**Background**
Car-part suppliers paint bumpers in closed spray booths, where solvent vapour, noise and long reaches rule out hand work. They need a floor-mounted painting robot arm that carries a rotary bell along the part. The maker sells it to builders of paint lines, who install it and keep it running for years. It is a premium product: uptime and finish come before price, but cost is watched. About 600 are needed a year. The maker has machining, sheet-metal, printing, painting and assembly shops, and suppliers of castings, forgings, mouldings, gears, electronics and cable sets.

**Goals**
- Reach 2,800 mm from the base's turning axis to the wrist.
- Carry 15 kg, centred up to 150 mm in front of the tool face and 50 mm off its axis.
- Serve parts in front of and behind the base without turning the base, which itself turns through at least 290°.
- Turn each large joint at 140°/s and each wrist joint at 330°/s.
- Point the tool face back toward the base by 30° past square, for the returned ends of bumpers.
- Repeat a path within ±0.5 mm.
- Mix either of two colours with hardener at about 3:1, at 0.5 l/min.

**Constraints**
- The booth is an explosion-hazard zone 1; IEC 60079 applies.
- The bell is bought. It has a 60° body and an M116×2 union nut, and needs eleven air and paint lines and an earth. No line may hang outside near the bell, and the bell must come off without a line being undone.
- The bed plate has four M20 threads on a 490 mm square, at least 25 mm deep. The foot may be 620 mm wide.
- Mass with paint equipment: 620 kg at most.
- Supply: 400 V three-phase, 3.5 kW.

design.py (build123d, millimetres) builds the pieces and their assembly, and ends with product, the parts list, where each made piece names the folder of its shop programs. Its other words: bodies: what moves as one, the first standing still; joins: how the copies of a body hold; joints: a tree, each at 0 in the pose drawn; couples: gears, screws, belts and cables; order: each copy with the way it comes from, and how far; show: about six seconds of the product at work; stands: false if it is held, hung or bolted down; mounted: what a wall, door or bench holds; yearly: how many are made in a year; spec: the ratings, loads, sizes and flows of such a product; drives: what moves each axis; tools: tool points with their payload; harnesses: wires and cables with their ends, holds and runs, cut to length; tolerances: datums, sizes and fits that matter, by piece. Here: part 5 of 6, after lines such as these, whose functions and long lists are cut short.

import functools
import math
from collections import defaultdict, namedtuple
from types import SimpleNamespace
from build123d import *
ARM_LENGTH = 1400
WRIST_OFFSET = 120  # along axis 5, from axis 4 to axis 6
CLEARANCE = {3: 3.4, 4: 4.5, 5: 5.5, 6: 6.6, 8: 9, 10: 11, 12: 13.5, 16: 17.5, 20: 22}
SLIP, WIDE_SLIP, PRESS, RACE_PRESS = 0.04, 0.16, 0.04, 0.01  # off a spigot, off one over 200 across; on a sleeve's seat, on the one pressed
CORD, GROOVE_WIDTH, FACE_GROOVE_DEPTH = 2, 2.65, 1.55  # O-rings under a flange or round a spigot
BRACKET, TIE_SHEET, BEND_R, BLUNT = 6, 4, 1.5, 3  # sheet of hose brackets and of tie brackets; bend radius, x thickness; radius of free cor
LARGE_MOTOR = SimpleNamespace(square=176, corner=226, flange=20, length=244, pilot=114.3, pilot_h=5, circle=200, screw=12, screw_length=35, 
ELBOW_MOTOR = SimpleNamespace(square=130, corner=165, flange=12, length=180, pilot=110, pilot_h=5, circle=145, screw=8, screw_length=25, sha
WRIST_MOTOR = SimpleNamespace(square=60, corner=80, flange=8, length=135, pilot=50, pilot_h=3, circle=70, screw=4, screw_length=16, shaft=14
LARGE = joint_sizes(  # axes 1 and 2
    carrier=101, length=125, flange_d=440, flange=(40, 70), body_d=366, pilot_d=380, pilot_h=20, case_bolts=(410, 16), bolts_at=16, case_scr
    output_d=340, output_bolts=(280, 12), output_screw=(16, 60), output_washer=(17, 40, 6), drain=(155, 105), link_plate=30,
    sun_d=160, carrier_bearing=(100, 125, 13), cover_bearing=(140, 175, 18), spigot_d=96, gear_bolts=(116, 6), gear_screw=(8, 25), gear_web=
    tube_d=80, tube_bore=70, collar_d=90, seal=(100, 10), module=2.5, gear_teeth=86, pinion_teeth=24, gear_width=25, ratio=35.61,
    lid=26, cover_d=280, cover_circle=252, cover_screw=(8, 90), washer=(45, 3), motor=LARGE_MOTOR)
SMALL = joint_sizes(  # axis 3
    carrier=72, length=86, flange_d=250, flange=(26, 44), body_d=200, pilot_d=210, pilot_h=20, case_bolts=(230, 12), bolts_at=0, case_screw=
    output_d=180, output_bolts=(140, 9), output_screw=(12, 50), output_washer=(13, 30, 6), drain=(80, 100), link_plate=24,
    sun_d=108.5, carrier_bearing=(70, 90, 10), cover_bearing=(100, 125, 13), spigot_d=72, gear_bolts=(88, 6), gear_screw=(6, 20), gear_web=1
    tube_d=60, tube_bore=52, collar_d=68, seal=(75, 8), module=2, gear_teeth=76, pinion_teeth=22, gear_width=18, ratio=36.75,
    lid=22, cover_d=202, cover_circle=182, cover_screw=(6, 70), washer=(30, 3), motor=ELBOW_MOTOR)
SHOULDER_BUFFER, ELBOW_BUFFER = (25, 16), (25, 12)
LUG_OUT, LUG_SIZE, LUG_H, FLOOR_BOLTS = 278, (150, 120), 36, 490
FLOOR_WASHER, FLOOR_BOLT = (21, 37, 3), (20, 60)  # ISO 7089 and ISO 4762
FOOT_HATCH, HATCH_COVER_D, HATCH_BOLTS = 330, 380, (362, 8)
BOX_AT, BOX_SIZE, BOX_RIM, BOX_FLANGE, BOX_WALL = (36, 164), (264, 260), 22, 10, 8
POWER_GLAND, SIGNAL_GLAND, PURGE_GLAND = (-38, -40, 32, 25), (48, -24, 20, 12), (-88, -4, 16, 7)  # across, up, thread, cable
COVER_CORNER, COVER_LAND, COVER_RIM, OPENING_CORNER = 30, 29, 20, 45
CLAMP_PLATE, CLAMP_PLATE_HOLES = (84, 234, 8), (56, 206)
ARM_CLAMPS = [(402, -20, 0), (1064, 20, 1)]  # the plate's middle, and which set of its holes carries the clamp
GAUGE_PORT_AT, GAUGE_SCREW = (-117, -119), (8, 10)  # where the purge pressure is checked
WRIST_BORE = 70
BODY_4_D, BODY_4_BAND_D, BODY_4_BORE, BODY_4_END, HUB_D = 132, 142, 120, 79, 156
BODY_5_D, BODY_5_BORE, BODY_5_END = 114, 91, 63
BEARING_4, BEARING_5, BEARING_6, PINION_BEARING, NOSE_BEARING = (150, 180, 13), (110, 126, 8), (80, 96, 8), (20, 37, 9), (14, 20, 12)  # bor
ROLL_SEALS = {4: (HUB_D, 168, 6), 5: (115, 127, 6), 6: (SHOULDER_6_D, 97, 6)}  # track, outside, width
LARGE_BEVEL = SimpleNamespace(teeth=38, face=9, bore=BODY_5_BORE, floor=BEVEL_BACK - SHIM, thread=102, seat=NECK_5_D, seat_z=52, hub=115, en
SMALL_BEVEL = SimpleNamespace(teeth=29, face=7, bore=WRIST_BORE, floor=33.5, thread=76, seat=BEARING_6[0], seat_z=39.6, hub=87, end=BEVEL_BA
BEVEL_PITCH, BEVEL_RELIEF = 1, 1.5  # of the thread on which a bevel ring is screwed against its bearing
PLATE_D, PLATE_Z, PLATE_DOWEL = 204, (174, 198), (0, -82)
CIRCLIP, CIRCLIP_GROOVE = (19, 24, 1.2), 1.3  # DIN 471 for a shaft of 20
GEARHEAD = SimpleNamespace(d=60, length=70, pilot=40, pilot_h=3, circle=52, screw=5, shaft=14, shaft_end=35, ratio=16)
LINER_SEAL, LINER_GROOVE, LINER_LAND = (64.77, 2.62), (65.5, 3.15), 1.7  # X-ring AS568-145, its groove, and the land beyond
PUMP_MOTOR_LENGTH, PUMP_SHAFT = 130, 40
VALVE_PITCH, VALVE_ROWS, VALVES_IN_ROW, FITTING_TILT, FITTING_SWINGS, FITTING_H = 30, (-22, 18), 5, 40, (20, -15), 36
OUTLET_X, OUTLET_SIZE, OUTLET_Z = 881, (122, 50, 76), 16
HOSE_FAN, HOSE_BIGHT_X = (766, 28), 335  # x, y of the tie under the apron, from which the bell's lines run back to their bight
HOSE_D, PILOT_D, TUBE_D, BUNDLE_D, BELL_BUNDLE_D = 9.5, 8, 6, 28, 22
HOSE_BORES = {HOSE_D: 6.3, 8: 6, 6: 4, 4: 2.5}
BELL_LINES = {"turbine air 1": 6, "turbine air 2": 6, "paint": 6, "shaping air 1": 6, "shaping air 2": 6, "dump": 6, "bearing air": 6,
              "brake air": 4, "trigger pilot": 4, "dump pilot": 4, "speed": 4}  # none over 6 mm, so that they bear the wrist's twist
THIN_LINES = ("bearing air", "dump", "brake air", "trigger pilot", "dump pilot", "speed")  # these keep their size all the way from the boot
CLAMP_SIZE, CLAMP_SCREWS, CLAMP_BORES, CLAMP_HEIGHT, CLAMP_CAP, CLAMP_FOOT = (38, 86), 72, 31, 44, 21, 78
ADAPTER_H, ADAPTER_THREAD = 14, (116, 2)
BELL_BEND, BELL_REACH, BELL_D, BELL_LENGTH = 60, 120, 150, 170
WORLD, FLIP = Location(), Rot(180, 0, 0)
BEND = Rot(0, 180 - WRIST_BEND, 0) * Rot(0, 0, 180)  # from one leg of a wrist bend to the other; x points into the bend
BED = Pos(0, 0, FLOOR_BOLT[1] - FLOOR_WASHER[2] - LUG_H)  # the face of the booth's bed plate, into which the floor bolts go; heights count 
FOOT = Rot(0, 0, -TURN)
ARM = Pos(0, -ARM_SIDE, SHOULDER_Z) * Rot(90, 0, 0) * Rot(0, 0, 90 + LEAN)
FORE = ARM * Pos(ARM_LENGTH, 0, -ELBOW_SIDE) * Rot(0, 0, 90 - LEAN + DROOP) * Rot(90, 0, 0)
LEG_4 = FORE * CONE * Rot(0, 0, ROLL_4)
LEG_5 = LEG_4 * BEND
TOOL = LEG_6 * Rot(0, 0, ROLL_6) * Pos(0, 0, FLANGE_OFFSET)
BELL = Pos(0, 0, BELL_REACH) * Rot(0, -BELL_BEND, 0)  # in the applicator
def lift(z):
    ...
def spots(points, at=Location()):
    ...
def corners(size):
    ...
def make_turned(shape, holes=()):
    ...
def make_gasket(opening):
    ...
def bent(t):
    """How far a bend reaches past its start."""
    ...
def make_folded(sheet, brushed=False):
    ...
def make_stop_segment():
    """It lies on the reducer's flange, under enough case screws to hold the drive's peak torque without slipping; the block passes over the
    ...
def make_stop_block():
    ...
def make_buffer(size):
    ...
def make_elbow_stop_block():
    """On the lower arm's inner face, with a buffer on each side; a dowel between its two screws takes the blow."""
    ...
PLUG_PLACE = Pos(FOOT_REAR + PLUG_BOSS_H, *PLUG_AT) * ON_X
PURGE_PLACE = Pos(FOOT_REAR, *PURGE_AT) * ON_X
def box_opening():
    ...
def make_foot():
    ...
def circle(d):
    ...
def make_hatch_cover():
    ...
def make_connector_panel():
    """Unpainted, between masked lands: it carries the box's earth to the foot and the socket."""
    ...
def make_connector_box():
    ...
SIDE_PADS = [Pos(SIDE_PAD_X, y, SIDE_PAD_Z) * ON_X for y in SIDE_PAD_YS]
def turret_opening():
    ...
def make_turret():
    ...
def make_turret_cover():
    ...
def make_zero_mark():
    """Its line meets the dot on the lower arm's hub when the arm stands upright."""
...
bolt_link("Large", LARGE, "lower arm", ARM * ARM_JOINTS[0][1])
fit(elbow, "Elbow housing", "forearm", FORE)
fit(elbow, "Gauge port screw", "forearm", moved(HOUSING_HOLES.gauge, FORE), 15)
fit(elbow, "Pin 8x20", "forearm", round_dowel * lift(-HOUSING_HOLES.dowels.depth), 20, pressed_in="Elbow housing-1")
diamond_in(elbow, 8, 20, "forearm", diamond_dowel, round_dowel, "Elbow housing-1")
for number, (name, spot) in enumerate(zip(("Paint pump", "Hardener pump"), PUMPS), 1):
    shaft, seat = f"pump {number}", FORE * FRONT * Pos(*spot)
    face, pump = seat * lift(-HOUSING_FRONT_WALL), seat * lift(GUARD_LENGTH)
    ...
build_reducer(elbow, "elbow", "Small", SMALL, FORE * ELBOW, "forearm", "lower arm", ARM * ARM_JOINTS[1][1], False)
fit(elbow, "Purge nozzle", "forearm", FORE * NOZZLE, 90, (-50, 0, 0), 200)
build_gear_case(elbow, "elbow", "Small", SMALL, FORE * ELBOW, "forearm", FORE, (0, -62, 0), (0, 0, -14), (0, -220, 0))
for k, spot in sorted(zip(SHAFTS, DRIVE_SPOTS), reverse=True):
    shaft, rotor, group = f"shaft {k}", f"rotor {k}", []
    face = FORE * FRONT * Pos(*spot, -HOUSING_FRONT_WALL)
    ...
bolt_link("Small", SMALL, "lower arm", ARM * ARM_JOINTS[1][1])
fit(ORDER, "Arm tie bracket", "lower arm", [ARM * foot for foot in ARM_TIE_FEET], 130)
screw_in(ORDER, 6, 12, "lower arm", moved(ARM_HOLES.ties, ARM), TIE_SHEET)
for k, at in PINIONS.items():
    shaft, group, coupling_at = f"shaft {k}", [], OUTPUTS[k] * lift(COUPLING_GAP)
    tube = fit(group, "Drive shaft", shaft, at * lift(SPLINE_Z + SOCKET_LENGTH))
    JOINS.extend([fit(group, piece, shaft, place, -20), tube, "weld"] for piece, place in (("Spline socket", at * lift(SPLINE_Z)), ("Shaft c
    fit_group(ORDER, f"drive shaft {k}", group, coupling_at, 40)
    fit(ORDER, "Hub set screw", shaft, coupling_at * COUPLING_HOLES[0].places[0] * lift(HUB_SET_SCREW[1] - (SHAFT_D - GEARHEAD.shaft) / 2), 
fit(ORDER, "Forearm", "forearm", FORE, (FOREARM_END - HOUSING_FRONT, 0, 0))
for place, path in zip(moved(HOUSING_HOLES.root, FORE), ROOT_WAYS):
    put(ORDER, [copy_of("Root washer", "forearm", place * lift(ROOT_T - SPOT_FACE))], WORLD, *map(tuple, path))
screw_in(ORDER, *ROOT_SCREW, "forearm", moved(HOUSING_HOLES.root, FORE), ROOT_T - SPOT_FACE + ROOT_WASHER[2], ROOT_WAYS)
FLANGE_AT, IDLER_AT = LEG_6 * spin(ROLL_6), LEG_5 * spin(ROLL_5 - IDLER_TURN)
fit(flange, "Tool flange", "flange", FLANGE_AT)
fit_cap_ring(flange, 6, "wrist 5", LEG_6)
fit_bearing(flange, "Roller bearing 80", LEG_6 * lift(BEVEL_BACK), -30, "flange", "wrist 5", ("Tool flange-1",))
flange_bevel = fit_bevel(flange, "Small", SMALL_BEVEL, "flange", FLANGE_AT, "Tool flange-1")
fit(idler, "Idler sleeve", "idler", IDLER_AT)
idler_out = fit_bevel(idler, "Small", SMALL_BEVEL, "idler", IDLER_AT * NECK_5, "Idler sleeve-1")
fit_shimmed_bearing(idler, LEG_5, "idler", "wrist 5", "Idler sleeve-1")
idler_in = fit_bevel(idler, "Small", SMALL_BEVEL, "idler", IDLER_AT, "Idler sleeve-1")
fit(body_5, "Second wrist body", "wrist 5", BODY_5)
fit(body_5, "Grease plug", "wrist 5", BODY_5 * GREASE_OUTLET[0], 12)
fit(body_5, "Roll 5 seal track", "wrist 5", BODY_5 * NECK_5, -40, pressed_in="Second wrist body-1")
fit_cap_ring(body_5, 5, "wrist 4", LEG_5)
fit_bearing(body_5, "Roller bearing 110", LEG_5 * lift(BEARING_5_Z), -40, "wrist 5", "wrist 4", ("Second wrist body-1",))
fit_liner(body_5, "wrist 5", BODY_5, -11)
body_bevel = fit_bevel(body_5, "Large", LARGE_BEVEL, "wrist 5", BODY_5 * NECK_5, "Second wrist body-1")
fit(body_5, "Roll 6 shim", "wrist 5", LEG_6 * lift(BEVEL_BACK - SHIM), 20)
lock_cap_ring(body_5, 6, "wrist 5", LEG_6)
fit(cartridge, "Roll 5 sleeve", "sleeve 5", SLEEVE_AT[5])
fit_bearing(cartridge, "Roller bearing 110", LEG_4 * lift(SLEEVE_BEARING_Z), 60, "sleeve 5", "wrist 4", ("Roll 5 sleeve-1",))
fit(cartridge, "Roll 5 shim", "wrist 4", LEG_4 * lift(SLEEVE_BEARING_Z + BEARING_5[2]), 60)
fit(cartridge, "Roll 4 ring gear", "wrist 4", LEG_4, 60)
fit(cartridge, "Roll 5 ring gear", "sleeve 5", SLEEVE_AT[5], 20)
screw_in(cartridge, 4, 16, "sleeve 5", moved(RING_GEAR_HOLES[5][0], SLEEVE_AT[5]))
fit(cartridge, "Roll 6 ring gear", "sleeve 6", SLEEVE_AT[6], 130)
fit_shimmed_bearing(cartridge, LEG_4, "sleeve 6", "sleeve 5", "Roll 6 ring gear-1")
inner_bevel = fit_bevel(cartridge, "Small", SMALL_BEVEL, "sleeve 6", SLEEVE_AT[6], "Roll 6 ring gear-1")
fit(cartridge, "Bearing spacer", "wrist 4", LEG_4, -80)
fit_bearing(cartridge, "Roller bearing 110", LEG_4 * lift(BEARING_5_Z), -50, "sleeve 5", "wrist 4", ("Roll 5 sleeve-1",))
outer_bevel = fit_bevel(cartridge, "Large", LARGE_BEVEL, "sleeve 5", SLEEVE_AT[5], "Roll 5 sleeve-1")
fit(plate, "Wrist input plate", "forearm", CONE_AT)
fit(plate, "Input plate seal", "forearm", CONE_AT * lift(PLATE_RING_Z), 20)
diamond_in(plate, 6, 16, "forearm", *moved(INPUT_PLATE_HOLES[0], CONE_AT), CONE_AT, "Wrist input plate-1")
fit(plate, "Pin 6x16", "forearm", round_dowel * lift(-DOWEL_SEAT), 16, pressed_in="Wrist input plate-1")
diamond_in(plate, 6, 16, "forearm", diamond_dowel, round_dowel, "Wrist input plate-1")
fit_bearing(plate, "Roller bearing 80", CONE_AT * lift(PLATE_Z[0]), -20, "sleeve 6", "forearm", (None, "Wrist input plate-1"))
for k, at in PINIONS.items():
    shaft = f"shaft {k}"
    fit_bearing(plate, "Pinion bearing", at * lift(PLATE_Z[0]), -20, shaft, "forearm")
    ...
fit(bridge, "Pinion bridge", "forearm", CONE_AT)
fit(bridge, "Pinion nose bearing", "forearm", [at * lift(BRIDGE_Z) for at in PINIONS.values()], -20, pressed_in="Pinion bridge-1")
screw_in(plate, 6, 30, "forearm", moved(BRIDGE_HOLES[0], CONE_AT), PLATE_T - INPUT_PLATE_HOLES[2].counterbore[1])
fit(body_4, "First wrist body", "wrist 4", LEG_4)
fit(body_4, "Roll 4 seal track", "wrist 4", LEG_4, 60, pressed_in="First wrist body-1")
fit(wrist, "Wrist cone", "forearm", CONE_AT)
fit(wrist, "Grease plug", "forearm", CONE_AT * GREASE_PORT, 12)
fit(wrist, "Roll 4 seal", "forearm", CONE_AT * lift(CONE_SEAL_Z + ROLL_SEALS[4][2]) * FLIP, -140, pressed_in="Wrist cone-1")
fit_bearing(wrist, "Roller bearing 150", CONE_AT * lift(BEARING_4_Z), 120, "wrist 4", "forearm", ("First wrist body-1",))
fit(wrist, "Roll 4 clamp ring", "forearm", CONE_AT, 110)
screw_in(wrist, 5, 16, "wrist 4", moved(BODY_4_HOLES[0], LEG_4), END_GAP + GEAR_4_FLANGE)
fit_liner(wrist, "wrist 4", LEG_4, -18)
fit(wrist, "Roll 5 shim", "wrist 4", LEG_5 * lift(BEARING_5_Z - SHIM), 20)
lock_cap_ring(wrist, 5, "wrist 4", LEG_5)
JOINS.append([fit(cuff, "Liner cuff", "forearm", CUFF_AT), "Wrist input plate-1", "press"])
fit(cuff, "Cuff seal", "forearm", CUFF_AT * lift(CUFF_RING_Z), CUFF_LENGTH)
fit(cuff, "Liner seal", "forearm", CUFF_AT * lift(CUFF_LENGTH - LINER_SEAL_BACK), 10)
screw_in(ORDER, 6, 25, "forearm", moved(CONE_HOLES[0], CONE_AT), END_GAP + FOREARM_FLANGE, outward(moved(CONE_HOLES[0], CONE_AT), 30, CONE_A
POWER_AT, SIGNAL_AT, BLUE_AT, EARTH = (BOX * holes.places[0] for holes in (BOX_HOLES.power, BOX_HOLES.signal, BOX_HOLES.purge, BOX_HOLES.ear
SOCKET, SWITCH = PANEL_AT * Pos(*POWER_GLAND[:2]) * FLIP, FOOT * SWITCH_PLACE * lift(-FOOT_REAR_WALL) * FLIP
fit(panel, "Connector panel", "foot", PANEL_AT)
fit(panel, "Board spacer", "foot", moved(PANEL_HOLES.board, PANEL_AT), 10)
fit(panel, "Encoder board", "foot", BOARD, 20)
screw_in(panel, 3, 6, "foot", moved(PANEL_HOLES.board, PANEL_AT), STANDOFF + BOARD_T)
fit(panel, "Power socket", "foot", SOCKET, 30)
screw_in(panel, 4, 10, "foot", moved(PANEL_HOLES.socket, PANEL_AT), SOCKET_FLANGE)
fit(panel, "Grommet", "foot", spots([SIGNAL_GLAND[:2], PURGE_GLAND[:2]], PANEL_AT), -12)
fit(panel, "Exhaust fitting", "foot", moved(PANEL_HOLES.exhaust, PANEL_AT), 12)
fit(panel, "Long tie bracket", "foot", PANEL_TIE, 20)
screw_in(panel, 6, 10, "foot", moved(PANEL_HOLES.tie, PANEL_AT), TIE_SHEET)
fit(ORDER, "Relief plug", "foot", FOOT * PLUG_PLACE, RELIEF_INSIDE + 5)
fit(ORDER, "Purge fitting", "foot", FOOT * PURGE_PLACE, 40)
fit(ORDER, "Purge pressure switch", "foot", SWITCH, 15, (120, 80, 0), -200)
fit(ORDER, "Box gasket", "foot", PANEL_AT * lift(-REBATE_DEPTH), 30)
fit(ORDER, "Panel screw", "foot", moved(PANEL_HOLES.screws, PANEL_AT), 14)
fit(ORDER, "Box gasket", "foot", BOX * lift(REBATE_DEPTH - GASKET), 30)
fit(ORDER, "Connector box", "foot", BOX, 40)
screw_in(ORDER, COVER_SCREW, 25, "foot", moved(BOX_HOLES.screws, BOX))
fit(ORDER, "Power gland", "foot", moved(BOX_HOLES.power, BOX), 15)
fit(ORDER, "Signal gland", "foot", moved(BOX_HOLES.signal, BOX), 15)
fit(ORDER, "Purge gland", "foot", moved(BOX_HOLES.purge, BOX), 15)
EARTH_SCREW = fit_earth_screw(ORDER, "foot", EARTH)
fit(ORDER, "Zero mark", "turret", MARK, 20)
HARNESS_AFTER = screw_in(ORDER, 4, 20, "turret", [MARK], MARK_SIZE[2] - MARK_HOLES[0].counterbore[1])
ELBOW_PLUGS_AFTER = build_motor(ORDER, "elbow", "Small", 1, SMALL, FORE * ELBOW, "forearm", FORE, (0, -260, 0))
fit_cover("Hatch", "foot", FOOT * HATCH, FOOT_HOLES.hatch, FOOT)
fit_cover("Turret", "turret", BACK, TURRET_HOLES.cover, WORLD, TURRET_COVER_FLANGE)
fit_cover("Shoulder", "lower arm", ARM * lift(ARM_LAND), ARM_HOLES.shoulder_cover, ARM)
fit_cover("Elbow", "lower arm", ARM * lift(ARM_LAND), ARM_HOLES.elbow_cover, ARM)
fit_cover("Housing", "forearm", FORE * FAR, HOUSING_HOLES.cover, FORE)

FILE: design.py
# Paint equipment
fit(ORDER, "Valve bracket", "forearm", FORE * VALVES, 14, (-40, 0, 0), 200)
BRACKET_EARTH = FORE * VALVE_SEATS[0] * lift(BRACKET)
BRACKET_EARTH_SCREW = fit_earth_screw(ORDER, "forearm", BRACKET_EARTH, "Long earth screw")
fit(ORDER, "Bracket screw", "forearm", [FORE * seat * lift(BRACKET) for seat in VALVE_SEATS[1:]], 18)
fit(ORDER, "Outlet block", "forearm", FORE * OUTLET, 120)
screw_in(ORDER, 5, 55, "forearm", spots(OUTLET_SCREWS, FORE * OUTLET), OUTLET_SIZE[1])
fit(ORDER, "Colour changer", "forearm", FORE * CHANGER, 120)
screw_in(ORDER, 6, 16, "forearm", spots(CHANGER_SCREWS, FORE * CHANGER), VALVE_FLOOR)
fit(ORDER, "Piloted valve", "forearm", [FORE * CHANGER * FLUSH_VALVE, FORE * OUTLET * MIXER_VALVE], 15)
fit(ORDER, "Check valve", "forearm", FORE * OUTLET * CHECK_VALVE, 15)
fit(ORDER, "Port plug", "forearm", [FORE * CHANGER * place for place in CHANGER_PLUGS], 10)
CHANGER_FITTINGS = [(piece, FORE * CHANGER * mouth, d) for mouths, piece, d in ((CHANGER_INLETS[:VALVES_IN_ROW], "Hose fitting", HOSE_D), (CHANGER_INLETS[VALVES_IN_ROW:], "Pilot fitting", PILOT_D))
                    for mouth in mouths]
CHANGER_ENDS = [(fit(ORDER, piece, "forearm", mouth, 15), mouth, d) for piece, mouth, d in CHANGER_FITTINGS]
diamond_in(ORDER, 6, 36, "flange", *moved(TOOL_FLANGE_HOLES[1], FLANGE_AT), FLANGE_AT, "Tool flange-1")  # it clocks adapter and bell
fit(ORDER, "Applicator adapter", "flange", TOOL, 30)
screw_in(ORDER, 6, 16, "flange", moved(TOOL_FLANGE_HOLES[0], FLANGE_AT), ADAPTER_H - ADAPTER_HOLES[0].counterbore[1])
# The lines are made fast to the manifold on the bench, fed back through the liners as it goes on, and joined to the outlet block in the open trough
manifold = []
fit(manifold, "Bell manifold", "flange", TOOL)
SWIVELS = {line: fit(manifold, f"Swivel fitting {BELL_LINES[line]}", "flange", TOOL * behind_manifold(spot), 12) for line, spot in PORT_SPOTS.items()}
BELL_EARTH_AT = TOOL * behind_manifold(EARTH_SPOT)
fit(manifold, "Earth socket", "flange", BELL_EARTH_AT, 12)
for line, spot in PORT_SPOTS.items():
    fit(manifold, f"Port seal {BELL_LINES[line]}", "flange", TOOL * Pos(*spot, MANIFOLD_FACE - FACE_GROOVE_DEPTH / 2), 5)
fit_group(ORDER, "bell manifold", manifold, TOOL, 40)
screw_in(ORDER, 3, 10, "flange", moved(ADAPTER_HOLES[2], TOOL), MANIFOLD_T - MANIFOLD_HOLES[0].counterbore[1])

# Hose clamps
fit(ORDER, "Turret hose bracket", "turret", TURRET_BRACKET_AT, 40)
screw_in(ORDER, 6, 16, "turret", SIDE_PADS, BRACKET)
fit(ORDER, "Clamp plate", "lower arm", [ARM * place for place in CLAMP_PLATES], 20)
screw_in(ORDER, 6, 16, "lower arm", moved(ARM_HOLES.plates, ARM), CLAMP_PLATE[2])
fit(ORDER, "Elbow hose bracket", "forearm", FORE * ELBOW_BRACKET_AT, 40)
screw_in(ORDER, 6, 16, "forearm", moved(HOUSING_HOLES.bracket, FORE), BRACKET)
fit(ORDER, "Clamp riser", "forearm", FORE * ELBOW_CLAMP * lift(-CLAMP_PLATE[2]), 20)
screw_in(ORDER, 6, 14, "forearm", spots(RISER_SCREWS, FORE * ELBOW_CLAMP))
CLAMPS = [("turret", TURRET_CLAMP), *(("lower arm", ARM * plate_at * CLAMP_SEATS[seat]) for plate_at, (_, _, seat) in zip(CLAMP_PLATES, ARM_CLAMPS)), ("forearm", FORE * ELBOW_CLAMP)]
for link, seat in CLAMPS:
    fit(ORDER, "Hose clamp saddle", link, seat, 30)
    HOSES_AFTER = screw_in(ORDER, 6, SADDLE_FLOOR + (BRACKET if link == "turret" else CLAMP_PLATE[2]), link, spots(CLAMP_SEAT, seat), SADDLE_FLOOR)
for link, seat in CLAMPS:
    fit(ORDER, "Hose clamp cap", link, seat, 30)
    screw_in(ORDER, 6, 30, link, moved(CAP_HOLES[0], seat))
FLOOR_ANCHORS = []
for x, y in corners((FLOOR_BOLTS, FLOOR_BOLTS)):
    fit(ORDER, "Floor washer", "foot", FOOT * Pos(x, y, LUG_H), 4, (x, y, 0))
    FLOOR_ANCHORS.append(fit(ORDER, "Floor bolt", "foot", FOOT * Pos(x, y, LUG_H + FLOOR_WASHER[2]), 64, (x, y, 0)))
put(ORDER, [copy_of("Bell applicator", "flange", TOOL), copy_of("Bell union nut", "flange", TOOL), copy_of("Bell nose", "flange", TOOL * BELL * lift(BELL_LENGTH))], TOOL, MANIFOLD_FACE + 10)


# ---------------------------------------------------------------- Wiring and hoses
# Every rail comes from the controller's cabinet outside the booth, whose stop circuit cuts amplifiers and brake supply.
#   400 V three-phase, one servo amplifier a motor: axes 1 and 2 15 A, axis 3 7 A, rolls 2 A, pumps 1 A; power cable, power socket, arm harness
#   24 V for the six brakes, one output each: axes 1 and 2 1.2 A, axis 3 0.8 A, rolls 0.4 A; the same way
#   5 V 0.7 A for the eight encoders, held at the board by a sense pair, and a serial pair from each to its amplifier: signal cable, encoder board, arm harness
#   3.6 V from either of two cells on the encoder board keeps the turn count of the six axes while the 5 V is off; they are changed one after the other
#   Two intrinsically safe loops, in a blue cable of their own: no rail comes on until the relief valve's flow switch has timed five changes of air,
#   and all go off when the pressure switch opens
#   Earth: foot and box by the earth lead, turret and forearm by their motors' earth wires, the lower arm by a wire of its own,
#   and valve bracket, manifold and bell by a wire from the forearm through the wrist; the bell has no high voltage

Servo = namedtuple("Servo", "piece number sockets plugs mm2 amps brake_amps board tie")
ROUND_PLUGS, SMALL_PLUGS = ("M23 6", "M12 8"), ("Mini-Fit 2x3", "Micro-Fit 2x3")
PUMP_SOCKETS = [lift(WRIST_MOTOR.length - PUMP_MOTOR_LENGTH) * socket for socket in motor_sockets(WRIST_MOTOR)]
SERVOS = {1: Servo("Large motor stator", 1, motor_sockets(LARGE_MOTOR), ROUND_PLUGS, 4, 15, 1.2, "J1", "waist"),
          2: Servo("Large motor stator", 2, motor_sockets(LARGE_MOTOR), ROUND_PLUGS, 4, 15, 1.2, "J1", "turret"),
          3: Servo("Small motor stator", 1, motor_sockets(ELBOW_MOTOR), ("M17 6", "M12 8"), 1.5, 7, 0.8, "J2", "elbow"),
          **{k: Servo("Wrist motor stator", 7 - k, motor_sockets(WRIST_MOTOR), SMALL_PLUGS, 0.75, 2, 0.4, ref, "elbow") for k, ref in ((4, "J2"), (5, "J2"), (6, "J3"))},  # no two sockets of the board are of one size
          **{k: Servo("Pump motor", k - 6, PUMP_SOCKETS, SMALL_PLUGS, 0.5, 1, 0, "J3", "elbow") for k in (7, 8)}}
ENCODER_AMPS = 0.08
TRUNK_D, ARM_TRUNK_D = 32, 27


def power_wires(k):
    s = SERVOS[k]
    phases = [(f"{phase}{k}", f"{s.mm2} mm2 {colour} flex 600 V", s.amps * (phase != "PE")) for phase, colour in (("U", "brown"), ("V", "black"), ("W", "grey"), ("PE", "green-yellow"))]
    return phases + [(f"BRAKE{k}_{pole}", f"0.5 mm2 {colour} flex 600 V", s.brake_amps) for pole, colour in (("P", "red"), ("N", "blue")) if s.brake_amps]


def encoder_nets(k):
    return ["+5V", "GND", f"DATA{k}_A", f"DATA{k}_B", "SCREEN", *(["VBAT"] if SERVOS[k].brake_amps else [])]


# Contacts 1 to 8 (40 A, 830 V): axes 1 and 2; 9 to 32 (16 A, 400 V): the other six motors; 33 to 44 (10 A, 250 V): the 24 V brakes; 45: the frame's earth
MOTOR_WIRES = [(net, f"motor {k}.{pin}", *rest) for k in SERVOS for pin, (net, *rest) in enumerate(power_wires(k), 1)]
POWER_WIRES = [*sorted(MOTOR_WIRES, key=lambda wire: wire[0].startswith("BRAKE")), ("PE", "arm earth.1", "4 mm2 green-yellow flex 600 V", 0)]
FEED_NETS = ("+5V_IN", "+5V_IN", "GND", "GND")
BOARD_PINS = {**{ref: [(k, net) for k, s in SERVOS.items() if s.board == ref for net in encoder_nets(k)] for ref in ("J1", "J2", "J3")},
              "J4": [(0, net) for net in (*FEED_NETS, "SENSE_P", "SENSE_N", "SCREEN", "SCREEN", *(net for k in SERVOS for net in encoder_nets(k)[2:4]))]}
CORE_COLOURS = ("red", "black", "white", "green", "grey", "orange")


def wire_end(on, by, mouth, **more):
    return {"on": on, "by": by, "at": site(mouth), "out": way(mouth), "row": way(mouth, (1, 0, 0)), **more}


def earth_ring(screw, place, out):
    return {"on": screw, "by": "ring M6", "at": site(place), "out": way(place, out), "row": way(place)}


def open_end(frame, at, out, **more):
    return {"by": "open", "at": site(frame * Pos(*at)), "out": way(frame, out), **more}


def breakout(frame, at, along, **more):
    return {"at": site(frame * Pos(*at)), "along": way(frame, along), **more}

def tied(piece, number, height, d, aside=0):
    """A bundle, d across, tied to the tongue of a tie bracket, or aside to its crossbar."""
    return breakout(PLACES[piece][number - 1], (aside, -TIE_REACH - bent(TIE_SHEET) - d / 2, height), (1, 0, 0) if aside else (0, 0, 1), tie=f"{piece}-{number}")


def led(frame, *points):
    return [site(frame * Pos(*p)) for p in points]


def braided(*via):
    return {"via": list(via), "cover": "braid"}


MOTOR_LEADS = {  # from the tie to the power and the encoder plug: free length and way
    1: (WORLD, (325, (35, -35, 690), (100, -35, 768)), (420, (30, -50, 690), (120, -50, 770), (185, 5, 760))),
    2: (WORLD, (255, (-25, 170, 655), (-75, 222, 665)), (320, (-30, 170, 640), (-110, 222, 650))),
    3: (FORE, (225, (-12, -72, 30), (-55, -112, 58)), (320, (-8, -62, 20), (-25, -78, 60), (-80, -112, 85))),
    4: (FORE, (160, (-8, -55, -20)), (150, (-4, -55, -5))),
    5: (FORE, (215, (-15, -40, -30), (-10, -54, -105)), (185, (-8, -35, -25), (0, -50, -80))),
    6: (FORE, (100,), (75,)),
    7: (FORE, (275, (8, -20, -25), (30, 10, -80), (65, 55, -100)), (255, (15, -20, -20), (45, 10, -65), (78, 50, -78))),
    8: (FORE, (215, (20, -15, 45), (55, 20, 45)), (240, (15, -20, 55), (55, 15, 70)))}
LEADS = [(f"{lead} {k}", k, n) for k in SERVOS for n, lead in enumerate(("motor", "encoder"))]


def motor_lead(name, k, n):
    length, *points = MOTOR_LEADS[k][n + 1]
    via = [SERVOS[k].tie, length, *led(MOTOR_LEADS[k][0], *points), name]
    return via if n else braided(*via)


ARM_HARNESS = {
    "name": "Arm", "after": HARNESS_AFTER,
    "ends": {"power": wire_end("Power socket-1", "heavy-duty 45", SOCKET * lift(SOCKET_HEIGHT), amps=16, fitted_in_place=True),
             "arm earth": earth_ring(ARM_EARTH_SCREW, ARM_EARTH, (1, 0, 0)),
             **{ref: {"board": "Encoder board-1", "ref": ref} for ref in ("J1", "J2", "J3")},
             "purge in": wire_end("Purge fitting-1", "fitting", FOOT * PURGE_PLACE * lift(-PURGE_INSIDE) * FLIP),
             "purge out": wire_end("Purge nozzle-1", "fitting", FORE * NOZZLE * lift(NOZZLE_H)),
             **{name: wire_end(f"{SERVOS[k].piece}-{SERVOS[k].number}", SERVOS[k].plugs[n], PLACES[SERVOS[k].piece][SERVOS[k].number - 1] * SERVOS[k].sockets[n], keyed=f"sleeve marked {k}",
                               **({"after": ELBOW_PLUGS_AFTER} if k == 3 else {})) for name, k, n in LEADS}},
    "holds": {"foot": tied("Long tie bracket", 1, LONG_TIE_LENGTH - 10, TRUNK_D), "waist": tied("Tie bracket", 1, 65, TRUNK_D), "turret": breakout(WORLD, (-15, 90, 672), (0, 1, 0)),
              "shoulder": tied("Tie bracket", 2, 65, ARM_TRUNK_D), "arm root": tied("Arm tie bracket", 1, 60, ARM_TRUNK_D, -35),
              "arm tip": tied("Arm tie bracket", 2, 60, ARM_TRUNK_D, -35), "elbow": tied("Tie bracket", 3, 60, ARM_TRUNK_D)},
    "runs": [["power", 85, "foot"], ["J1", 195, "foot"], ["J2", 175, "foot"], ["J3", 180, "foot"], ["purge in", 215, "foot"],
             braided("foot", 590, *led(FOOT, (25, 0, 150), (0, 0, 280), (0, 0, 480)), "waist"),
             braided("waist", 170, *led(WORLD, (0, 10, 648)), "turret"),
             braided("turret", 565, *led(WORLD, (0, 180, 690), (45, 240, 760), (70, 235, 860), (45, 170, 910)), "shoulder"),
             braided("shoulder", 486, *led(ARM, (0, 0, -170), (0, 0, 0), (70, 0, 85)), "arm root"),
             {"via": ["arm root", 1080, "arm tip"], "cover": "sleeve"}, ["arm root", 180, "arm earth"],
             braided("arm tip", 478, *led(ARM, (ARM_LENGTH - 50, -50, 92), (ARM_LENGTH + 12, -40, 88), (ARM_LENGTH, 0, 0), (ARM_LENGTH, 0, -110)), "elbow"),
             ["elbow", 270, *led(FORE, (10, -55, 35), (45, -45, 85)), "purge out"],
             *(motor_lead(*lead) for lead in LEADS)],
    "wires": [[net, f"power.{contact}", *rest] for contact, (net, *rest) in enumerate(POWER_WIRES, 1)],
    "cables": [{"kind": "PU hose 6x4", "d": 6, "from": "purge in", "to": "purge out"},
               *({"kind": "6x0.25 screened twisted-pair robot cable", "d": 5.2, "from": s.board, "to": f"encoder {k}",
                  "cores": [[net, str(BOARD_PINS[s.board].index((k, net)) + 1), str(n + 1), CORE_COLOURS[n], ENCODER_AMPS * (n < 2)] for n, net in enumerate(encoder_nets(k))]}
                 for k, s in SERVOS.items())]}

EXHAUST_HOSE = {
    "name": "Purge exhaust hose", "after": HARNESS_AFTER,
    "ends": {"box": wire_end("Exhaust fitting-1", "fitting", PLACES["Exhaust fitting"][0] * lift(NIPPLE_H)), "valve": wire_end("Relief plug-1", "fitting", FOOT * PLUG_PLACE * lift(-RELIEF_INSIDE) * FLIP)},
    "runs": [["box", 275, "valve"]],
    "cables": [{"kind": "PU hose 16x13", "d": 16, "from": "box", "to": "valve"}]}

CABLE_REACH, CABLE_DRIFT = 720, 45  # from axis 1 to where the cables lie on the floor, and to one side


def on_floor(across, d):
    return open_end(FOOT, (CABLE_REACH, BOX_AT[0] + CABLE_DRIFT + across, d / 2 + 1), (-1, 0, 0))


POWER_CABLE = {
    "name": "Power cable", "after": "@connector panel",
    "ends": {"socket": wire_end("Power socket-1", "screw", SOCKET * lift(-SOCKET_BACK) * FLIP, fitted_in_place=True, pitch=2.3), "cabinet": on_floor(POWER_GLAND[0], POWER_GLAND[3])},
    "holds": {"gland": breakout(POWER_AT, (0, 0, POWER_GLAND[2]), (0, 0, 1), by="Power gland-1", after="Power gland-1")},
    "runs": [["socket", 84, "gland", 395, "cabinet"]],
    "cables": [{"kind": "45x0.75 black screened robot power cable 600 V", "d": POWER_GLAND[3], "from": "socket", "to": "cabinet",
                "cores": [[net, str(pin), str(pin), "{2} {0} {1}".format(*wire.split()), amps] for pin, (net, _, wire, amps) in enumerate(POWER_WIRES, 1)]}]}
SIGNAL_CABLE = {
    "name": "Signal cable", "after": HARNESS_AFTER,
    "ends": {"J4": {"board": "Encoder board-1", "ref": "J4", "fitted_in_place": True}, "cabinet": on_floor(POWER_GLAND[0] + 26, SIGNAL_GLAND[3])},
    "holds": {"gland": breakout(SIGNAL_AT, (0, 0, SIGNAL_GLAND[2]), (0, 0, 1), by="Signal gland-1")},
    "runs": [["J4", 400, *led(SIGNAL_AT, (-36, 50, -200), (0, 0, -120)), "gland", 415, "cabinet"]],
    "cables": [{"kind": "24x0.25 black screened twisted-pair cable", "d": SIGNAL_GLAND[3], "from": "J4", "to": "cabinet",
                "cores": [[net, str(pin), str(pin), CORE_COLOURS[(pin - 1) % 6] + " 0.75 mm2" * (net in FEED_NETS), len(SERVOS) * ENCODER_AMPS / 2 * (net in FEED_NETS)]
                          for pin, (_, net) in enumerate(BOARD_PINS["J4"], 1)]}]}
PURGE_WIRES = [(f"{switch.upper()}_{pole}", f"{switch}.{pin}") for switch in ("pressure", "flow") for pin, pole in enumerate("AB", 1)]
PURGE_CABLE = {
    "name": "Purge cable", "after": HARNESS_AFTER,
    "ends": {"pressure": wire_end("Purge pressure switch-1", "M8 3", SWITCH * lift(SWITCH_LENGTH), fitted_in_place=True),
             "flow": wire_end("Relief plug-1", "M8 4", FOOT * PLUG_PLACE * FLOW_SOCKET, fitted_in_place=True),
             "strip": breakout(BLUE_AT, (0, 0, -170), (0, 0, 1), by="strip"), "cabinet": on_floor(POWER_GLAND[0] - 24, PURGE_GLAND[3])},
    "holds": {"gland": breakout(BLUE_AT, (0, 0, PURGE_GLAND[2]), (0, 0, 1), by="Purge gland-1")},
    "runs": [*({"via": [switch, length, "strip"], "cover": "blue sleeve"} for switch, length in (("pressure", 140), ("flow", 115))), ["strip", 195, "gland", 435, "cabinet"]],
    "wires": [[net, end, f"strip.{core}", "0.34 mm2 blue", 0.01] for core, (net, end) in enumerate(PURGE_WIRES, 1)],
    "cables": [{"kind": "4x0.34 blue screened cable", "d": PURGE_GLAND[3], "from": "strip", "to": "cabinet",
                "cores": [[net, str(core), str(core), "blue", 0.01] for core, (net, _) in enumerate(PURGE_WIRES, 1)]}]}
EARTH_LEAD = {
    "name": "Earth lead",
    "ends": {"screw": earth_ring(EARTH_SCREW, EARTH, (0, -1, 0)), "cabinet": on_floor(POWER_GLAND[0] + 42, 6)},
    "runs": [["screw", 445, *led(EARTH, (0, -50, 30)), "cabinet"]],
    "wires": [["PE", "screw.1", "cabinet.1", "6 mm2 green-yellow flex"]]}


def hose(start, end, d, kind="white PFA"):
    return {"kind": f"{kind} hose {d}x{HOSE_BORES[d]}", "d": d, "from": start, "to": end}


# Five hoses bring two colours, hardener and two solvents to the changer, and five its pilot air; the bell's other lines pass through the outlet block,
# which parts turbine air and shaping air into two lines each.
# Paint and hardener go through their pumps to the block's mixer and on to the bell's trigger and dump valves, up to 0.6 l a minute
INLETS = [*CHANGER_ENDS,
          *(("Outlet block-1", FORE * OUTLET * mouth, HOSE_D) for mouth in OUTLET_INLETS),
          *(("Outlet block-1", FORE * OUTLET * mouth, BELL_LINES[line]) for line, mouth in zip(THIN_LINES, OUTLET_THIN_INLETS))]


def paint_bundle(name, side, start, fan, lengths, inlets):
    """Supply hoses through one side of the four clamps; inlets: the free length from the fan to each.
    They go on to the booth's wall in a loop that takes up axis 1, but end here beside the turret"""
    aside = side * CLAMP_BORES / 2
    return {
        "name": name, "after": HOSES_AFTER,
        "ends": {"supply": open_end(WORLD, start, (-0.82, 0, 0.57), body="turret"), **{f"inlet {k}": wire_end(INLETS[k][0], "fitting", INLETS[k][1]) for k in inlets}},
        "holds": {"fan": breakout(FORE, *fan),
                  **{f"clamp {k}": breakout(seat, (0, -aside if link == "forearm" else aside, CLAMP_HEIGHT), (1, 0, 0), by=f"Hose clamp saddle-{k}") for k, (link, seat) in enumerate(CLAMPS, 1)}},
        "runs": [{"via": ["supply", lengths[0], "clamp 1", lengths[1], *led(ARM, (-110, aside - 80, 270), (150, aside - 15, 220)), "clamp 2",
                          lengths[2], *led(ARM, (714, aside + 62, 190)), "clamp 3", lengths[3], *led(FORE, (45 + aside, 440, 0), (180 + aside, 340, 130 - aside)), "clamp 4", lengths[4], "fan"],
                  "cover": "white ties"}, *(["fan", length, f"inlet {k}"] for k, length in inlets.items())],
        "cables": [hose("supply", f"inlet {k}", INLETS[k][2]) for k in inlets]}


def paint_tube(name, start, end, length, *points):
    return {"name": name, "ends": {"from": wire_end(start[0], "fitting", start[1]), "to": wire_end(end[0], "fitting", end[1])},
            "runs": [["from", length, *led(FORE, *points), "to"]], "cables": [hose("from", "to", TUBE_D)]}


PUMP_ENDS = [[(f"{name}-1", PLACES[name][0] * mouth) for mouth in (PUMP_INLET, PUMP_OUTLET)] for name in ("Paint pump", "Hardener pump")]
FEEDS = [[(copy, FORE * block * mouth) for mouth in mouths] for copy, block, mouths in (("Colour changer-1", CHANGER, CHANGER_OUTLETS), ("Outlet block-1", OUTLET, OUTLET_FEEDS))]
# From the tie under the valve bracket the bell's lines run back to the forearm's root, turn in a bight, and go along axis 4 and through the wrist, loose all the way.
# That length takes up the rolls' twist, of which the range of shaft 6 limits the sum, and the bight gives what the bent wrist draws; each hose ends in a swivel
BELL_LEAD, BELL_LEAD_STEP, SWIVEL_LEAD = 86, 20, 86  # from the tie to the first row of ports, and more to each further row; from the flange to a swivel
BIGHT = [(560, HOSE_FAN[1], -92), (HOSE_BIGHT_X + 50, 32, -92), (HOSE_BIGHT_X, 4, -68), (HOSE_BIGHT_X + 50, -24, -44), (560, -24, -48), (940, -24, -52)]
WRIST_HOSES = {
    "name": "Wrist hoses", "after": "@bell manifold",
    "ends": {**{f"{line} out": wire_end("Outlet block-1", "fitting", FORE * OUTLET * port) for line, port in zip(BELL_LINES, OUTLET_PORTS)},
             **{f"{line} in": wire_end(SWIVELS[line], "fitting", TOOL * behind_manifold(spot) * lift(SWIVEL_H), after="Earth socket-1") for line, spot in PORT_SPOTS.items()},
             "forearm earth": earth_ring(BRACKET_EARTH_SCREW, BRACKET_EARTH, (-1, 0, 0)),
             "bell earth": wire_end("Earth socket-1", "ferrule", BELL_EARTH_AT * lift(EARTH_SOCKET[2] - TERMINAL_DEPTH), after="Earth socket-1")},
    "holds": {"fan": breakout(FORE, (*HOSE_FAN, APRON_Z - BELL_BUNDLE_D / 2), (-1, 0, 0), tie="Valve bracket-1"), "flange": breakout(TOOL, (0, 0, -10), (0, 0, 1))},
    "runs": [*([f"{line} out", BELL_LEAD + k // 3 * BELL_LEAD_STEP, "fan"] for k, line in enumerate(BELL_LINES)),
             ["forearm earth", 490, *led(FORE, (520, -5, -10), (560, -20, -26), (790, -18, -28), (835, 5, -62)), "fan"],
             *(["flange", SWIVEL_LEAD - 4 * (k >= PORT_CIRCLES[0][1]), f"{line} in"] for k, line in enumerate(BELL_LINES)), ["flange", 88, "bell earth"],
             ["fan", 1745, *led(FORE, *BIGHT), *led(LEG_4, (0, 0, 190), (0, 0, 60)), *led(LEG_5, (0, 0, WRIST_OFFSET / 2)), "flange"]],
    "wires": [["PE", "forearm earth.1", "bell earth.1", "2.5 mm2 green-yellow PTFE flex"]],
    "cables": [hose(f"{line} out", f"{line} in", d, "white PFA" if line in ("paint", "dump") else "grey PU") for line, d in BELL_LINES.items()]}

HARNESSES = [
    ARM_HARNESS, EXHAUST_HOSE, POWER_CABLE, SIGNAL_CABLE, PURGE_CABLE, EARTH_LEAD, WRIST_HOSES,
    paint_bundle("Inner paint hoses", 1, (647, -512, 374), ((662, 168, 150), (0.62, 0, -0.78)), (442, 850, 685, 845, 270), {2: 192, 3: 186, 4: 188, 6: 168, 7: 155, 8: 148, 9: 150}),
    paint_bundle("Outer paint hoses", -1, (643, -512, 415), ((728, 156, 158), (0.82, -0.08, -0.57)), (409, 850, 678, 875, 335),
                 {0: 202, 1: 198, 5: 160, 10: 246, 11: 258, 12: 232, 13: 222, 14: 220, 15: 208, 16: 208, 17: 196}),
    paint_tube("Paint suction tube", FEEDS[0][0], PUMP_ENDS[0][0], 205, (585, 150, -32), (530, 172, -42)),
    paint_tube("Hardener suction tube", FEEDS[0][1], PUMP_ENDS[1][0], 170, (585, 138, 44), (530, 142, 55)),
    paint_tube("Paint delivery tube", PUMP_ENDS[0][1], FEEDS[1][0], 392, (720, 105, -105), (860, 85, -92)),
    paint_tube("Hardener delivery tube", PUMP_ENDS[1][1], FEEDS[1][1], 335, (630, 120, 0), (780, 145, 10))]

# ---------------------------------------------------------------- Materials and bought units

CAST, SHEET, BAR, ACETAL, FKM, FOAM = "aluminium A356", "aluminium 5052-H32", "aluminium 6061-T6", "acetal (POM)", "rubber FKM", "foam"
STEEL, MILD_STEEL, GEAR_STEEL, STAINLESS, HARD_STAINLESS = "steel C45", "structural steel S355", "case-hardening steel 16MnCr5", "stainless steel 304", "stainless steel 420"
PALE, SHADE, GREY, RUBBER, BLACKENED = "#d3d3c5 paint", "#a8a8a0 paint", "#686c68 paint", "black rubber", "blackened steel"
LARGE_REDUCER = "hollow cycloidal reducer RV-320C, ratio 35.61, 3136 N m rated, 7840 N m peak, with main bearings for 20580 N m, output seal and loose sun sleeve"
SMALL_REDUCER = "hollow cycloidal reducer RV-100C, ratio 36.75, 980 N m rated, 2450 N m peak, with main bearings for 2450 N m, output seal and loose sun sleeve"
LARGE_SERVO = "AC servo motor 400 V 5 kW 30 N m, 4000 rpm, with FKM shaft seal, absolute encoder and 24 V brake 35 N m"
SMALL_SERVO = "AC servo motor 400 V 2 kW 9.5 N m, 4000 rpm, with FKM shaft seal, absolute encoder and 24 V brake 12 N m"
WRIST_SERVO = "AC servo motor 400 V 600 W 1.9 N m, 6000 rpm, with absolute encoder and 24 V brake 1.9 N m"
PUMP_SERVO = "AC servo gear motor 400 V 200 W with encoder and planetary gearbox 20:1, IP65 with FKM output seal"
PLANETARY = "planetary gearbox size 60, ratio 16, 44 N m"
BELL_UNIT = "earthed rotary bell applicator, 60 degree quick-change body: air-bearing turbine with brake, pneumatic speed pick-up and silencers, trigger and dump valves, earth pin bonded to turbine and nose"


def thread(male, d, pitch, start, end, at=Location()):
    return {"male": male, "d": d, "pitch": pitch, "from": point(at * lift(start)), "to": point(at * lift(end))}


def threads_of(*sets):
    return [thread(False, h.thread, h.pitch, 0, -h.thread_depth, place) for h in sets for place in h.places]


def ring_thread(male):
    return thread(male, CLAMP_RING_4.thread, RING_PITCH, CLAMP_RING_4.end, CLAMP_RING_4.start + RELIEF)


def cap_thread(k):
    return thread(False, CAP_RINGS[k].thread, RING_PITCH, CAP_RINGS[k].start, CAP_RINGS[k].face - NUT_RELIEF)


def mouth_thread(mouth):
    (_, start), (d, end) = mouth.outside
    return thread(True, d, RING_PITCH, end, start, BEND)


def bevel_thread(bevel):
    return thread(False, bevel.thread, BEVEL_PITCH, bevel.seat_z, bevel.floor + BEVEL_RELIEF)


def seat_thread(sleeve, at=Location()):
    d, end = sleeve.outside[0]
    return thread(True, d, BEVEL_PITCH, sleeve.start, end, at)


def made(name, material, finish, threads=()):
    return name, {"folder": name.lower().replace(" ", "_"), "material": material, "finish": finish, **({"threads": threads} if threads else {})}


def bought(name, what, finish, grams, threads=(), **more):
    return name, {"bought": what, "finish": finish, "grams": grams, **({"threads": threads} if threads else {}), **more}


def placed(name, piece):
    return [BED * place * piece for place in PLACES[name]]


if __name__ == "__main__":
    assembly = Compound(children=[
        *placed("Foot", make_foot()),  # Foot
        *placed("Hatch cover", make_hatch_cover()),  # Hatch cover
        *placed("Hatch gasket", make_gasket(circle(FOOT_HATCH))),  # Hatch gasket
        *placed("Box gasket", make_gasket(box_opening())),  # Box gasket
        *placed("Connector panel", make_connector_panel()),  # Connector panel
        *placed("Connector box", make_connector_box()),  # Connector box
        *placed("Turret", make_turret()),  # Turret

        *placed("Turret cover", make_turret_cover()),  # Turret cover
        *placed("Turret gasket", make_gasket(turret_opening())),  # Turret gasket
        *placed("Zero mark", make_zero_mark()),  # Zero mark
        *placed("Lower arm", make_lower_arm()),  # Lower arm
        *placed("Shoulder cover", make_shoulder_cover()),  # Shoulder cover
        *placed("Shoulder gasket", make_gasket(shoulder_cover_plan(COVER_LAND))),  # Shoulder gasket
        *placed("Elbow cover", make_elbow_cover()),  # Elbow cover
        *placed("Elbow gasket", make_gasket(elbow_cover_plan(COVER_LAND))),  # Elbow gasket
        *placed("Elbow housing", make_elbow_housing()),  # Elbow housing
        *placed("Housing cover", make_housing_cover()),  # Housing cover
        *placed("Housing gasket", make_gasket(housing_opening())),  # Housing gasket
        *placed("Forearm", make_forearm()),  # Forearm
        *placed("Large cable tube", make_turned(cable_tube(LARGE))),  # Large cable tube
        *placed("Large centre gear", make_centre_gear(LARGE)),  # Large centre gear
        *placed("Large motor pinion", make_motor_pinion(LARGE)),  # Large motor pinion
        *placed("Large gear case", make_gear_case(LARGE)),  # Large gear case
        *placed("Large cable guide", make_turned(cable_guide(LARGE))),  # Large cable guide
        *placed("Large stop segment", make_stop_segment()),  # Large stop segment
        *placed("Large stop block", make_stop_block()),  # Large stop block
        *placed("Small stop block", make_elbow_stop_block()),  # Small stop block
        *placed("Small cable tube", make_turned(cable_tube(SMALL))),  # Small cable tube
        *placed("Small centre gear", make_centre_gear(SMALL)),  # Small centre gear
        *placed("Small motor pinion", make_motor_pinion(SMALL)),  # Small motor pinion
        *placed("Small gear case", make_gear_case(SMALL)),  # Small gear case
        *placed("Small cable guide", make_turned(cable_guide(SMALL))),  # Small cable guide
        *placed("Wrist cone", make_turned(WRIST_CONE, CONE_HOLES)),  # Wrist cone
        *placed("Wrist input plate", make_input_plate()),  # Wrist input plate
        *placed("Pinion bridge", make_pinion_bridge()),  # Pinion bridge
        *placed("Liner cuff", make_turned(LINER_CUFF)),  # Liner cuff
        *placed("Roll 4 seal track", make_seal_track(4)),  # Roll 4 seal track
        *placed("Roll 5 seal track", make_seal_track(5)),  # Roll 5 seal track
        *placed("Roll 5 shim", make_shim(BODY_4_BORE, BEARING_5[1])),  # Roll 5 shim
        *placed("Roll 6 shim", make_shim(BODY_5_BORE, BEARING_6[1])),  # Roll 6 shim
        *placed("Roll 6 wide shim", make_shim(BODY_5_BORE, WIDE_SHIM_D)),  # Roll 6 wide shim
        *placed("Bearing spacer", make_turned(BEARING_SPACER)),  # Bearing spacer
        *placed("First wrist body", make_wrist_body_4()),  # First wrist body
        *placed("Second wrist body", make_wrist_body_5()),  # Second wrist body
        *placed("Roll 4 clamp ring", make_turned(clamp_ring(CLAMP_RING_4), spanner_holes(CLAMP_RING_4))),  # Roll 4 clamp ring
        *placed("Roll 4 ring gear", make_ring_gear(4)),  # Roll 4 ring gear
        *placed("Roll 4 pinion", make_wrist_pinion(4)),  # Roll 4 pinion
        *placed("Roll 5 clamp ring", make_turned(cap_ring(CAP_RINGS[5]), cap_ring_holes(CAP_RINGS[5]))),  # Roll 5 clamp ring
        *placed("Roll 5 ring gear", make_ring_gear(5)),  # Roll 5 ring gear
        *placed("Roll 5 pinion", make_wrist_pinion(5)),  # Roll 5 pinion
        *placed("Roll 6 clamp ring", make_turned(cap_ring(CAP_RINGS[6]), cap_ring_holes(CAP_RINGS[6]))),  # Roll 6 clamp ring
        *placed("Roll 6 ring gear", make_ring_gear(6)),  # Roll 6 ring gear
        *placed("Roll 6 pinion", make_wrist_pinion(6)),  # Roll 6 pinion
        *placed("Roll 5 sleeve", make_turned(SLEEVE_5, SLEEVE_5_HOLES)),  # Roll 5 sleeve
        *placed("Idler sleeve", make_turned(IDLER, IDLER_HOLES)),  # Idler sleeve
        *placed("Large bevel ring", make_bevel_ring(LARGE_BEVEL)),  # Large bevel ring
        *placed("Small bevel ring", make_bevel_ring(SMALL_BEVEL)),  # Small bevel ring
        *placed("Tool flange", make_turned(TOOL_FLANGE, TOOL_FLANGE_HOLES)),  # Tool flange
        *placed("Drive shaft", make_drive_shaft()),  # Drive shaft
        *placed("Spline socket", make_spline_socket()),  # Spline socket
        *placed("Shaft coupling", make_shaft_coupling()),  # Shaft coupling
        *placed("Coupling guard", make_turned(GUARD, GUARD_HOLES + GUARD_DRAINS)),  # Coupling guard
        *placed("Pump coupling", make_pump_coupling()),  # Pump coupling
        *placed("Valve bracket", make_folded(VALVE_BRACKET, brushed=True)),  # Valve bracket
        *placed("Applicator adapter", make_turned(ADAPTER, ADAPTER_HOLES)),  # Applicator adapter
        *placed("Turret hose bracket", make_folded(TURRET_BRACKET, brushed=True)),  # Turret hose bracket
        *placed("Elbow hose bracket", make_folded(ELBOW_BRACKET)),  # Elbow hose bracket
        *placed("Clamp plate", make_clamp_plate()),  # Clamp plate
        *placed("Clamp riser", make_clamp_riser()),  # Clamp riser
        *placed("Hose clamp saddle", make_clamp_half(False)),  # Hose clamp saddle
        *placed("Hose clamp cap", make_clamp_half(True)),  # Hose clamp cap
        *placed("Tie bracket", make_folded(TIE_BRACKET)),  # Tie bracket
        *placed("Arm tie bracket", make_folded(ARM_TIE_BRACKET)),  # Arm tie bracket
        *placed("Long tie bracket", make_folded(LONG_TIE_BRACKET)),  # Long tie bracket
        *placed("Encoder board", make_encoder_board()),  # Encoder board
        *placed("Large reducer cover", make_turned(reducer_cover(LARGE), reducer_cover_holes(LARGE))),  # Large reducer cover
        *placed("Small reducer cover", make_turned(reducer_cover(SMALL), reducer_cover_holes(SMALL))),  # Small reducer cover
        *placed("Wrist liner", make_wrist_liner()),  # Wrist liner
        *placed("Bell manifold", make_bell_manifold()),  # Bell manifold
        *placed("Large reducer case", make_reducer_case(LARGE)),  # Large reducer case
        *placed("Large reducer carrier", make_reducer_carrier(LARGE)),  # Large reducer carrier
        *placed("Large reducer input", make_reducer_input(LARGE)),  # Large reducer input
        *placed("Large reducer seal", make_o_ring(LARGE.body_d)),  # Large reducer seal
        *placed("Large motor stator", make_motor_stator(LARGE_MOTOR)),  # Large motor stator
        *placed("Large motor rotor", make_motor_rotor(LARGE_MOTOR)),  # Large motor rotor
        *placed("Large shaft seal", make_shaft_seal(LARGE.tube_d, *LARGE.seal)),  # Large shaft seal
        *placed("Large case seal", make_o_ring(LARGE.chamber_d)),  # Large case seal
        *placed("Large motor seal", make_o_ring(round(LARGE_MOTOR.pilot))),  # Large motor seal
        *placed("Large end washer", make_ring(CLEARANCE[LARGE_MOTOR.end_screw], *LARGE.washer)),  # Large end washer
        *placed("Large output washer", make_ring(*LARGE.output_washer)),  # Large output washer
        *placed("Large stop buffer", make_buffer(SHOULDER_BUFFER)),  # Large stop buffer
        *placed("Small reducer case", make_reducer_case(SMALL)),  # Small reducer case
        *placed("Small reducer carrier", make_reducer_carrier(SMALL)),  # Small reducer carrier
        *placed("Small reducer input", make_reducer_input(SMALL)),  # Small reducer input
        *placed("Small reducer seal", make_o_ring(SMALL.body_d)),  # Small reducer seal
        *placed("Small motor stator", make_motor_stator(ELBOW_MOTOR)),  # Small motor stator
        *placed("Small motor rotor", make_motor_rotor(ELBOW_MOTOR)),  # Small motor rotor
        *placed("Small shaft seal", make_shaft_seal(SMALL.tube_d, *SMALL.seal)),  # Small shaft seal
        *placed("Small case seal", make_o_ring(SMALL.chamber_d)),  # Small case seal
        *placed("Small motor seal", make_o_ring(round(ELBOW_MOTOR.pilot))),  # Small motor seal
        *placed("Small end washer", make_ring(CLEARANCE[ELBOW_MOTOR.end_screw], *SMALL.washer)),  # Small end washer
        *placed("Small output washer", make_ring(*SMALL.output_washer)),  # Small output washer
        *placed("Small stop buffer", make_buffer(ELBOW_BUFFER)),  # Small stop buffer
        *placed("Wrist motor stator", make_motor_stator(WRIST_MOTOR)),  # Wrist motor stator
        *placed("Wrist motor rotor", make_motor_rotor(WRIST_MOTOR)),  # Wrist motor rotor
        *placed("Gearhead case", make_gearhead_case()),  # Gearhead case
        *placed("Gearhead input", make_gearhead_input()),  # Gearhead input
        *placed("Gearhead output", make_gearhead_output()),  # Gearhead output
        *placed("Ball bearing 140 inner ring", make_inner_ring(*LARGE.cover_bearing)),  # Ball bearing 140 inner ring
        *placed("Ball bearing 140 outer ring", make_outer_ring(*LARGE.cover_bearing)),  # Ball bearing 140 outer ring
        *placed("Ball bearing 100 inner ring", make_inner_ring(*SMALL.cover_bearing)),  # Ball bearing 100 inner ring
        *placed("Ball bearing 100 outer ring", make_outer_ring(*SMALL.cover_bearing)),  # Ball bearing 100 outer ring
        *placed("Ball bearing 70 inner ring", make_inner_ring(*SMALL.carrier_bearing)),  # Ball bearing 70 inner ring
        *placed("Ball bearing 70 outer ring", make_outer_ring(*SMALL.carrier_bearing)),  # Ball bearing 70 outer ring
        *placed("Roller bearing 150 inner ring", make_inner_ring(*BEARING_4)),  # Roller bearing 150 inner ring
        *placed("Roller bearing 150 outer ring", make_outer_ring(*BEARING_4)),  # Roller bearing 150 outer ring
        *placed("Roller bearing 110 inner ring", make_inner_ring(*BEARING_5)),  # Roller bearing 110 inner ring
        *placed("Roller bearing 110 outer ring", make_outer_ring(*BEARING_5)),  # Roller bearing 110 outer ring
        *placed("Roller bearing 80 inner ring", make_inner_ring(*BEARING_6)),  # Roller bearing 80 inner ring
        *placed("Roller bearing 80 outer ring", make_outer_ring(*BEARING_6)),  # Roller bearing 80 outer ring
        *placed("Pinion bearing inner ring", make_inner_ring(*PINION_BEARING)),  # Pinion bearing inner ring
        *placed("Pinion bearing outer ring", make_outer_ring(*PINION_BEARING)),  # Pinion bearing outer ring
        *placed("Pinion nose bearing", make_ring(NOSE_BEARING[0] + SLIP / 2, *NOSE_BEARING[1:])),  # Pinion nose bearing
        *placed("Pinion circlip", make_circlip(*CIRCLIP)),  # Pinion circlip
        *placed("Roll 4 seal", make_shaft_seal(*ROLL_SEALS[4])),  # Roll 4 seal
        *placed("Roll 5 seal", make_shaft_seal(*ROLL_SEALS[5])),  # Roll 5 seal
        *placed("Roll 6 seal", make_shaft_seal(*ROLL_SEALS[6])),  # Roll 6 seal
        *placed("Input plate seal", make_o_ring(PLATE_D - CORD - FACE_GROOVE_DEPTH)),  # Input plate seal
        *placed("Cuff seal", make_o_ring(WRIST_BORE - CORD - FACE_GROOVE_DEPTH)),  # Cuff seal
        *placed("Liner seal", make_o_ring(*LINER_SEAL)),  # Liner seal
        *placed("Stop pad", make_stop_pad()),  # Stop pad
        *placed("Pump motor", make_pump_motor()),  # Pump motor
        *placed("Pump motor shaft", make_gearhead_output()),  # Pump motor shaft
        *placed("Guard seal", make_o_ring(GEARHEAD.pilot - 2 * CORD)),  # Guard seal
        *placed("Paint pump", make_pump()),  # Paint pump
        *placed("Paint pump shaft", make_pump_shaft()),  # Paint pump shaft
        *placed("Hardener pump", make_pump()),  # Hardener pump
        *placed("Hardener pump shaft", make_pump_shaft()),  # Hardener pump shaft
        *placed("Bypass valve", make_bypass_valve()),  # Bypass valve
        *placed("Colour changer", make_colour_changer()),  # Colour changer
        *placed("Hose fitting", make_hose_fitting(HOSE_D)),  # Hose fitting
        *placed("Pilot fitting", make_hose_fitting(PILOT_D)),  # Pilot fitting
        *placed("Outlet block", make_outlet_block()),  # Outlet block
        *placed("Piloted valve", make_piloted_valve()),  # Piloted valve
        *placed("Check valve", make_check_valve()),  # Check valve
        *placed("Port plug", make_port_plug()),  # Port plug
        *placed("Bell applicator", make_applicator()),  # Bell applicator
        *placed("Bell union nut", make_union_nut()),  # Bell union nut
        *placed("Swivel fitting 4", make_swivel_fitting(4)),  # Swivel fitting 4
        *placed("Swivel fitting 6", make_swivel_fitting(6)),  # Swivel fitting 6
        *placed("Port seal 4", make_o_ring(MANIFOLD_PORTS[4].thread)),  # Port seal 4
        *placed("Port seal 6", make_o_ring(MANIFOLD_PORTS[6].thread)),  # Port seal 6
        *placed("Earth socket", make_earth_socket()),  # Earth socket
        *placed("Bell nose", make_bell_nose()),  # Bell nose
        *placed("Power gland", make_gland(*POWER_GLAND[2:])),  # Power gland
        *placed("Signal gland", make_gland(*SIGNAL_GLAND[2:])),  # Signal gland
        *placed("Purge gland", make_gland(*PURGE_GLAND[2:])),  # Purge gland
        *placed("Grommet", make_grommet()),  # Grommet
        *placed("Relief plug", make_relief_plug()),  # Relief plug
        *placed("Exhaust fitting", make_exhaust_fitting()),  # Exhaust fitting
        *placed("Purge fitting", make_purge_fitting()),  # Purge fitting
        *placed("Purge pressure switch", make_pressure_switch()),  # Purge pressure switch
        *placed("Power socket", make_power_socket()),  # Power socket
        *placed("Board spacer", make_spacer()),  # Board spacer
        *placed("Purge nozzle", make_purge_nozzle()),  # Purge nozzle
        *placed("Gauge port screw", make_screw(*GAUGE_SCREW)),  # Gauge port screw
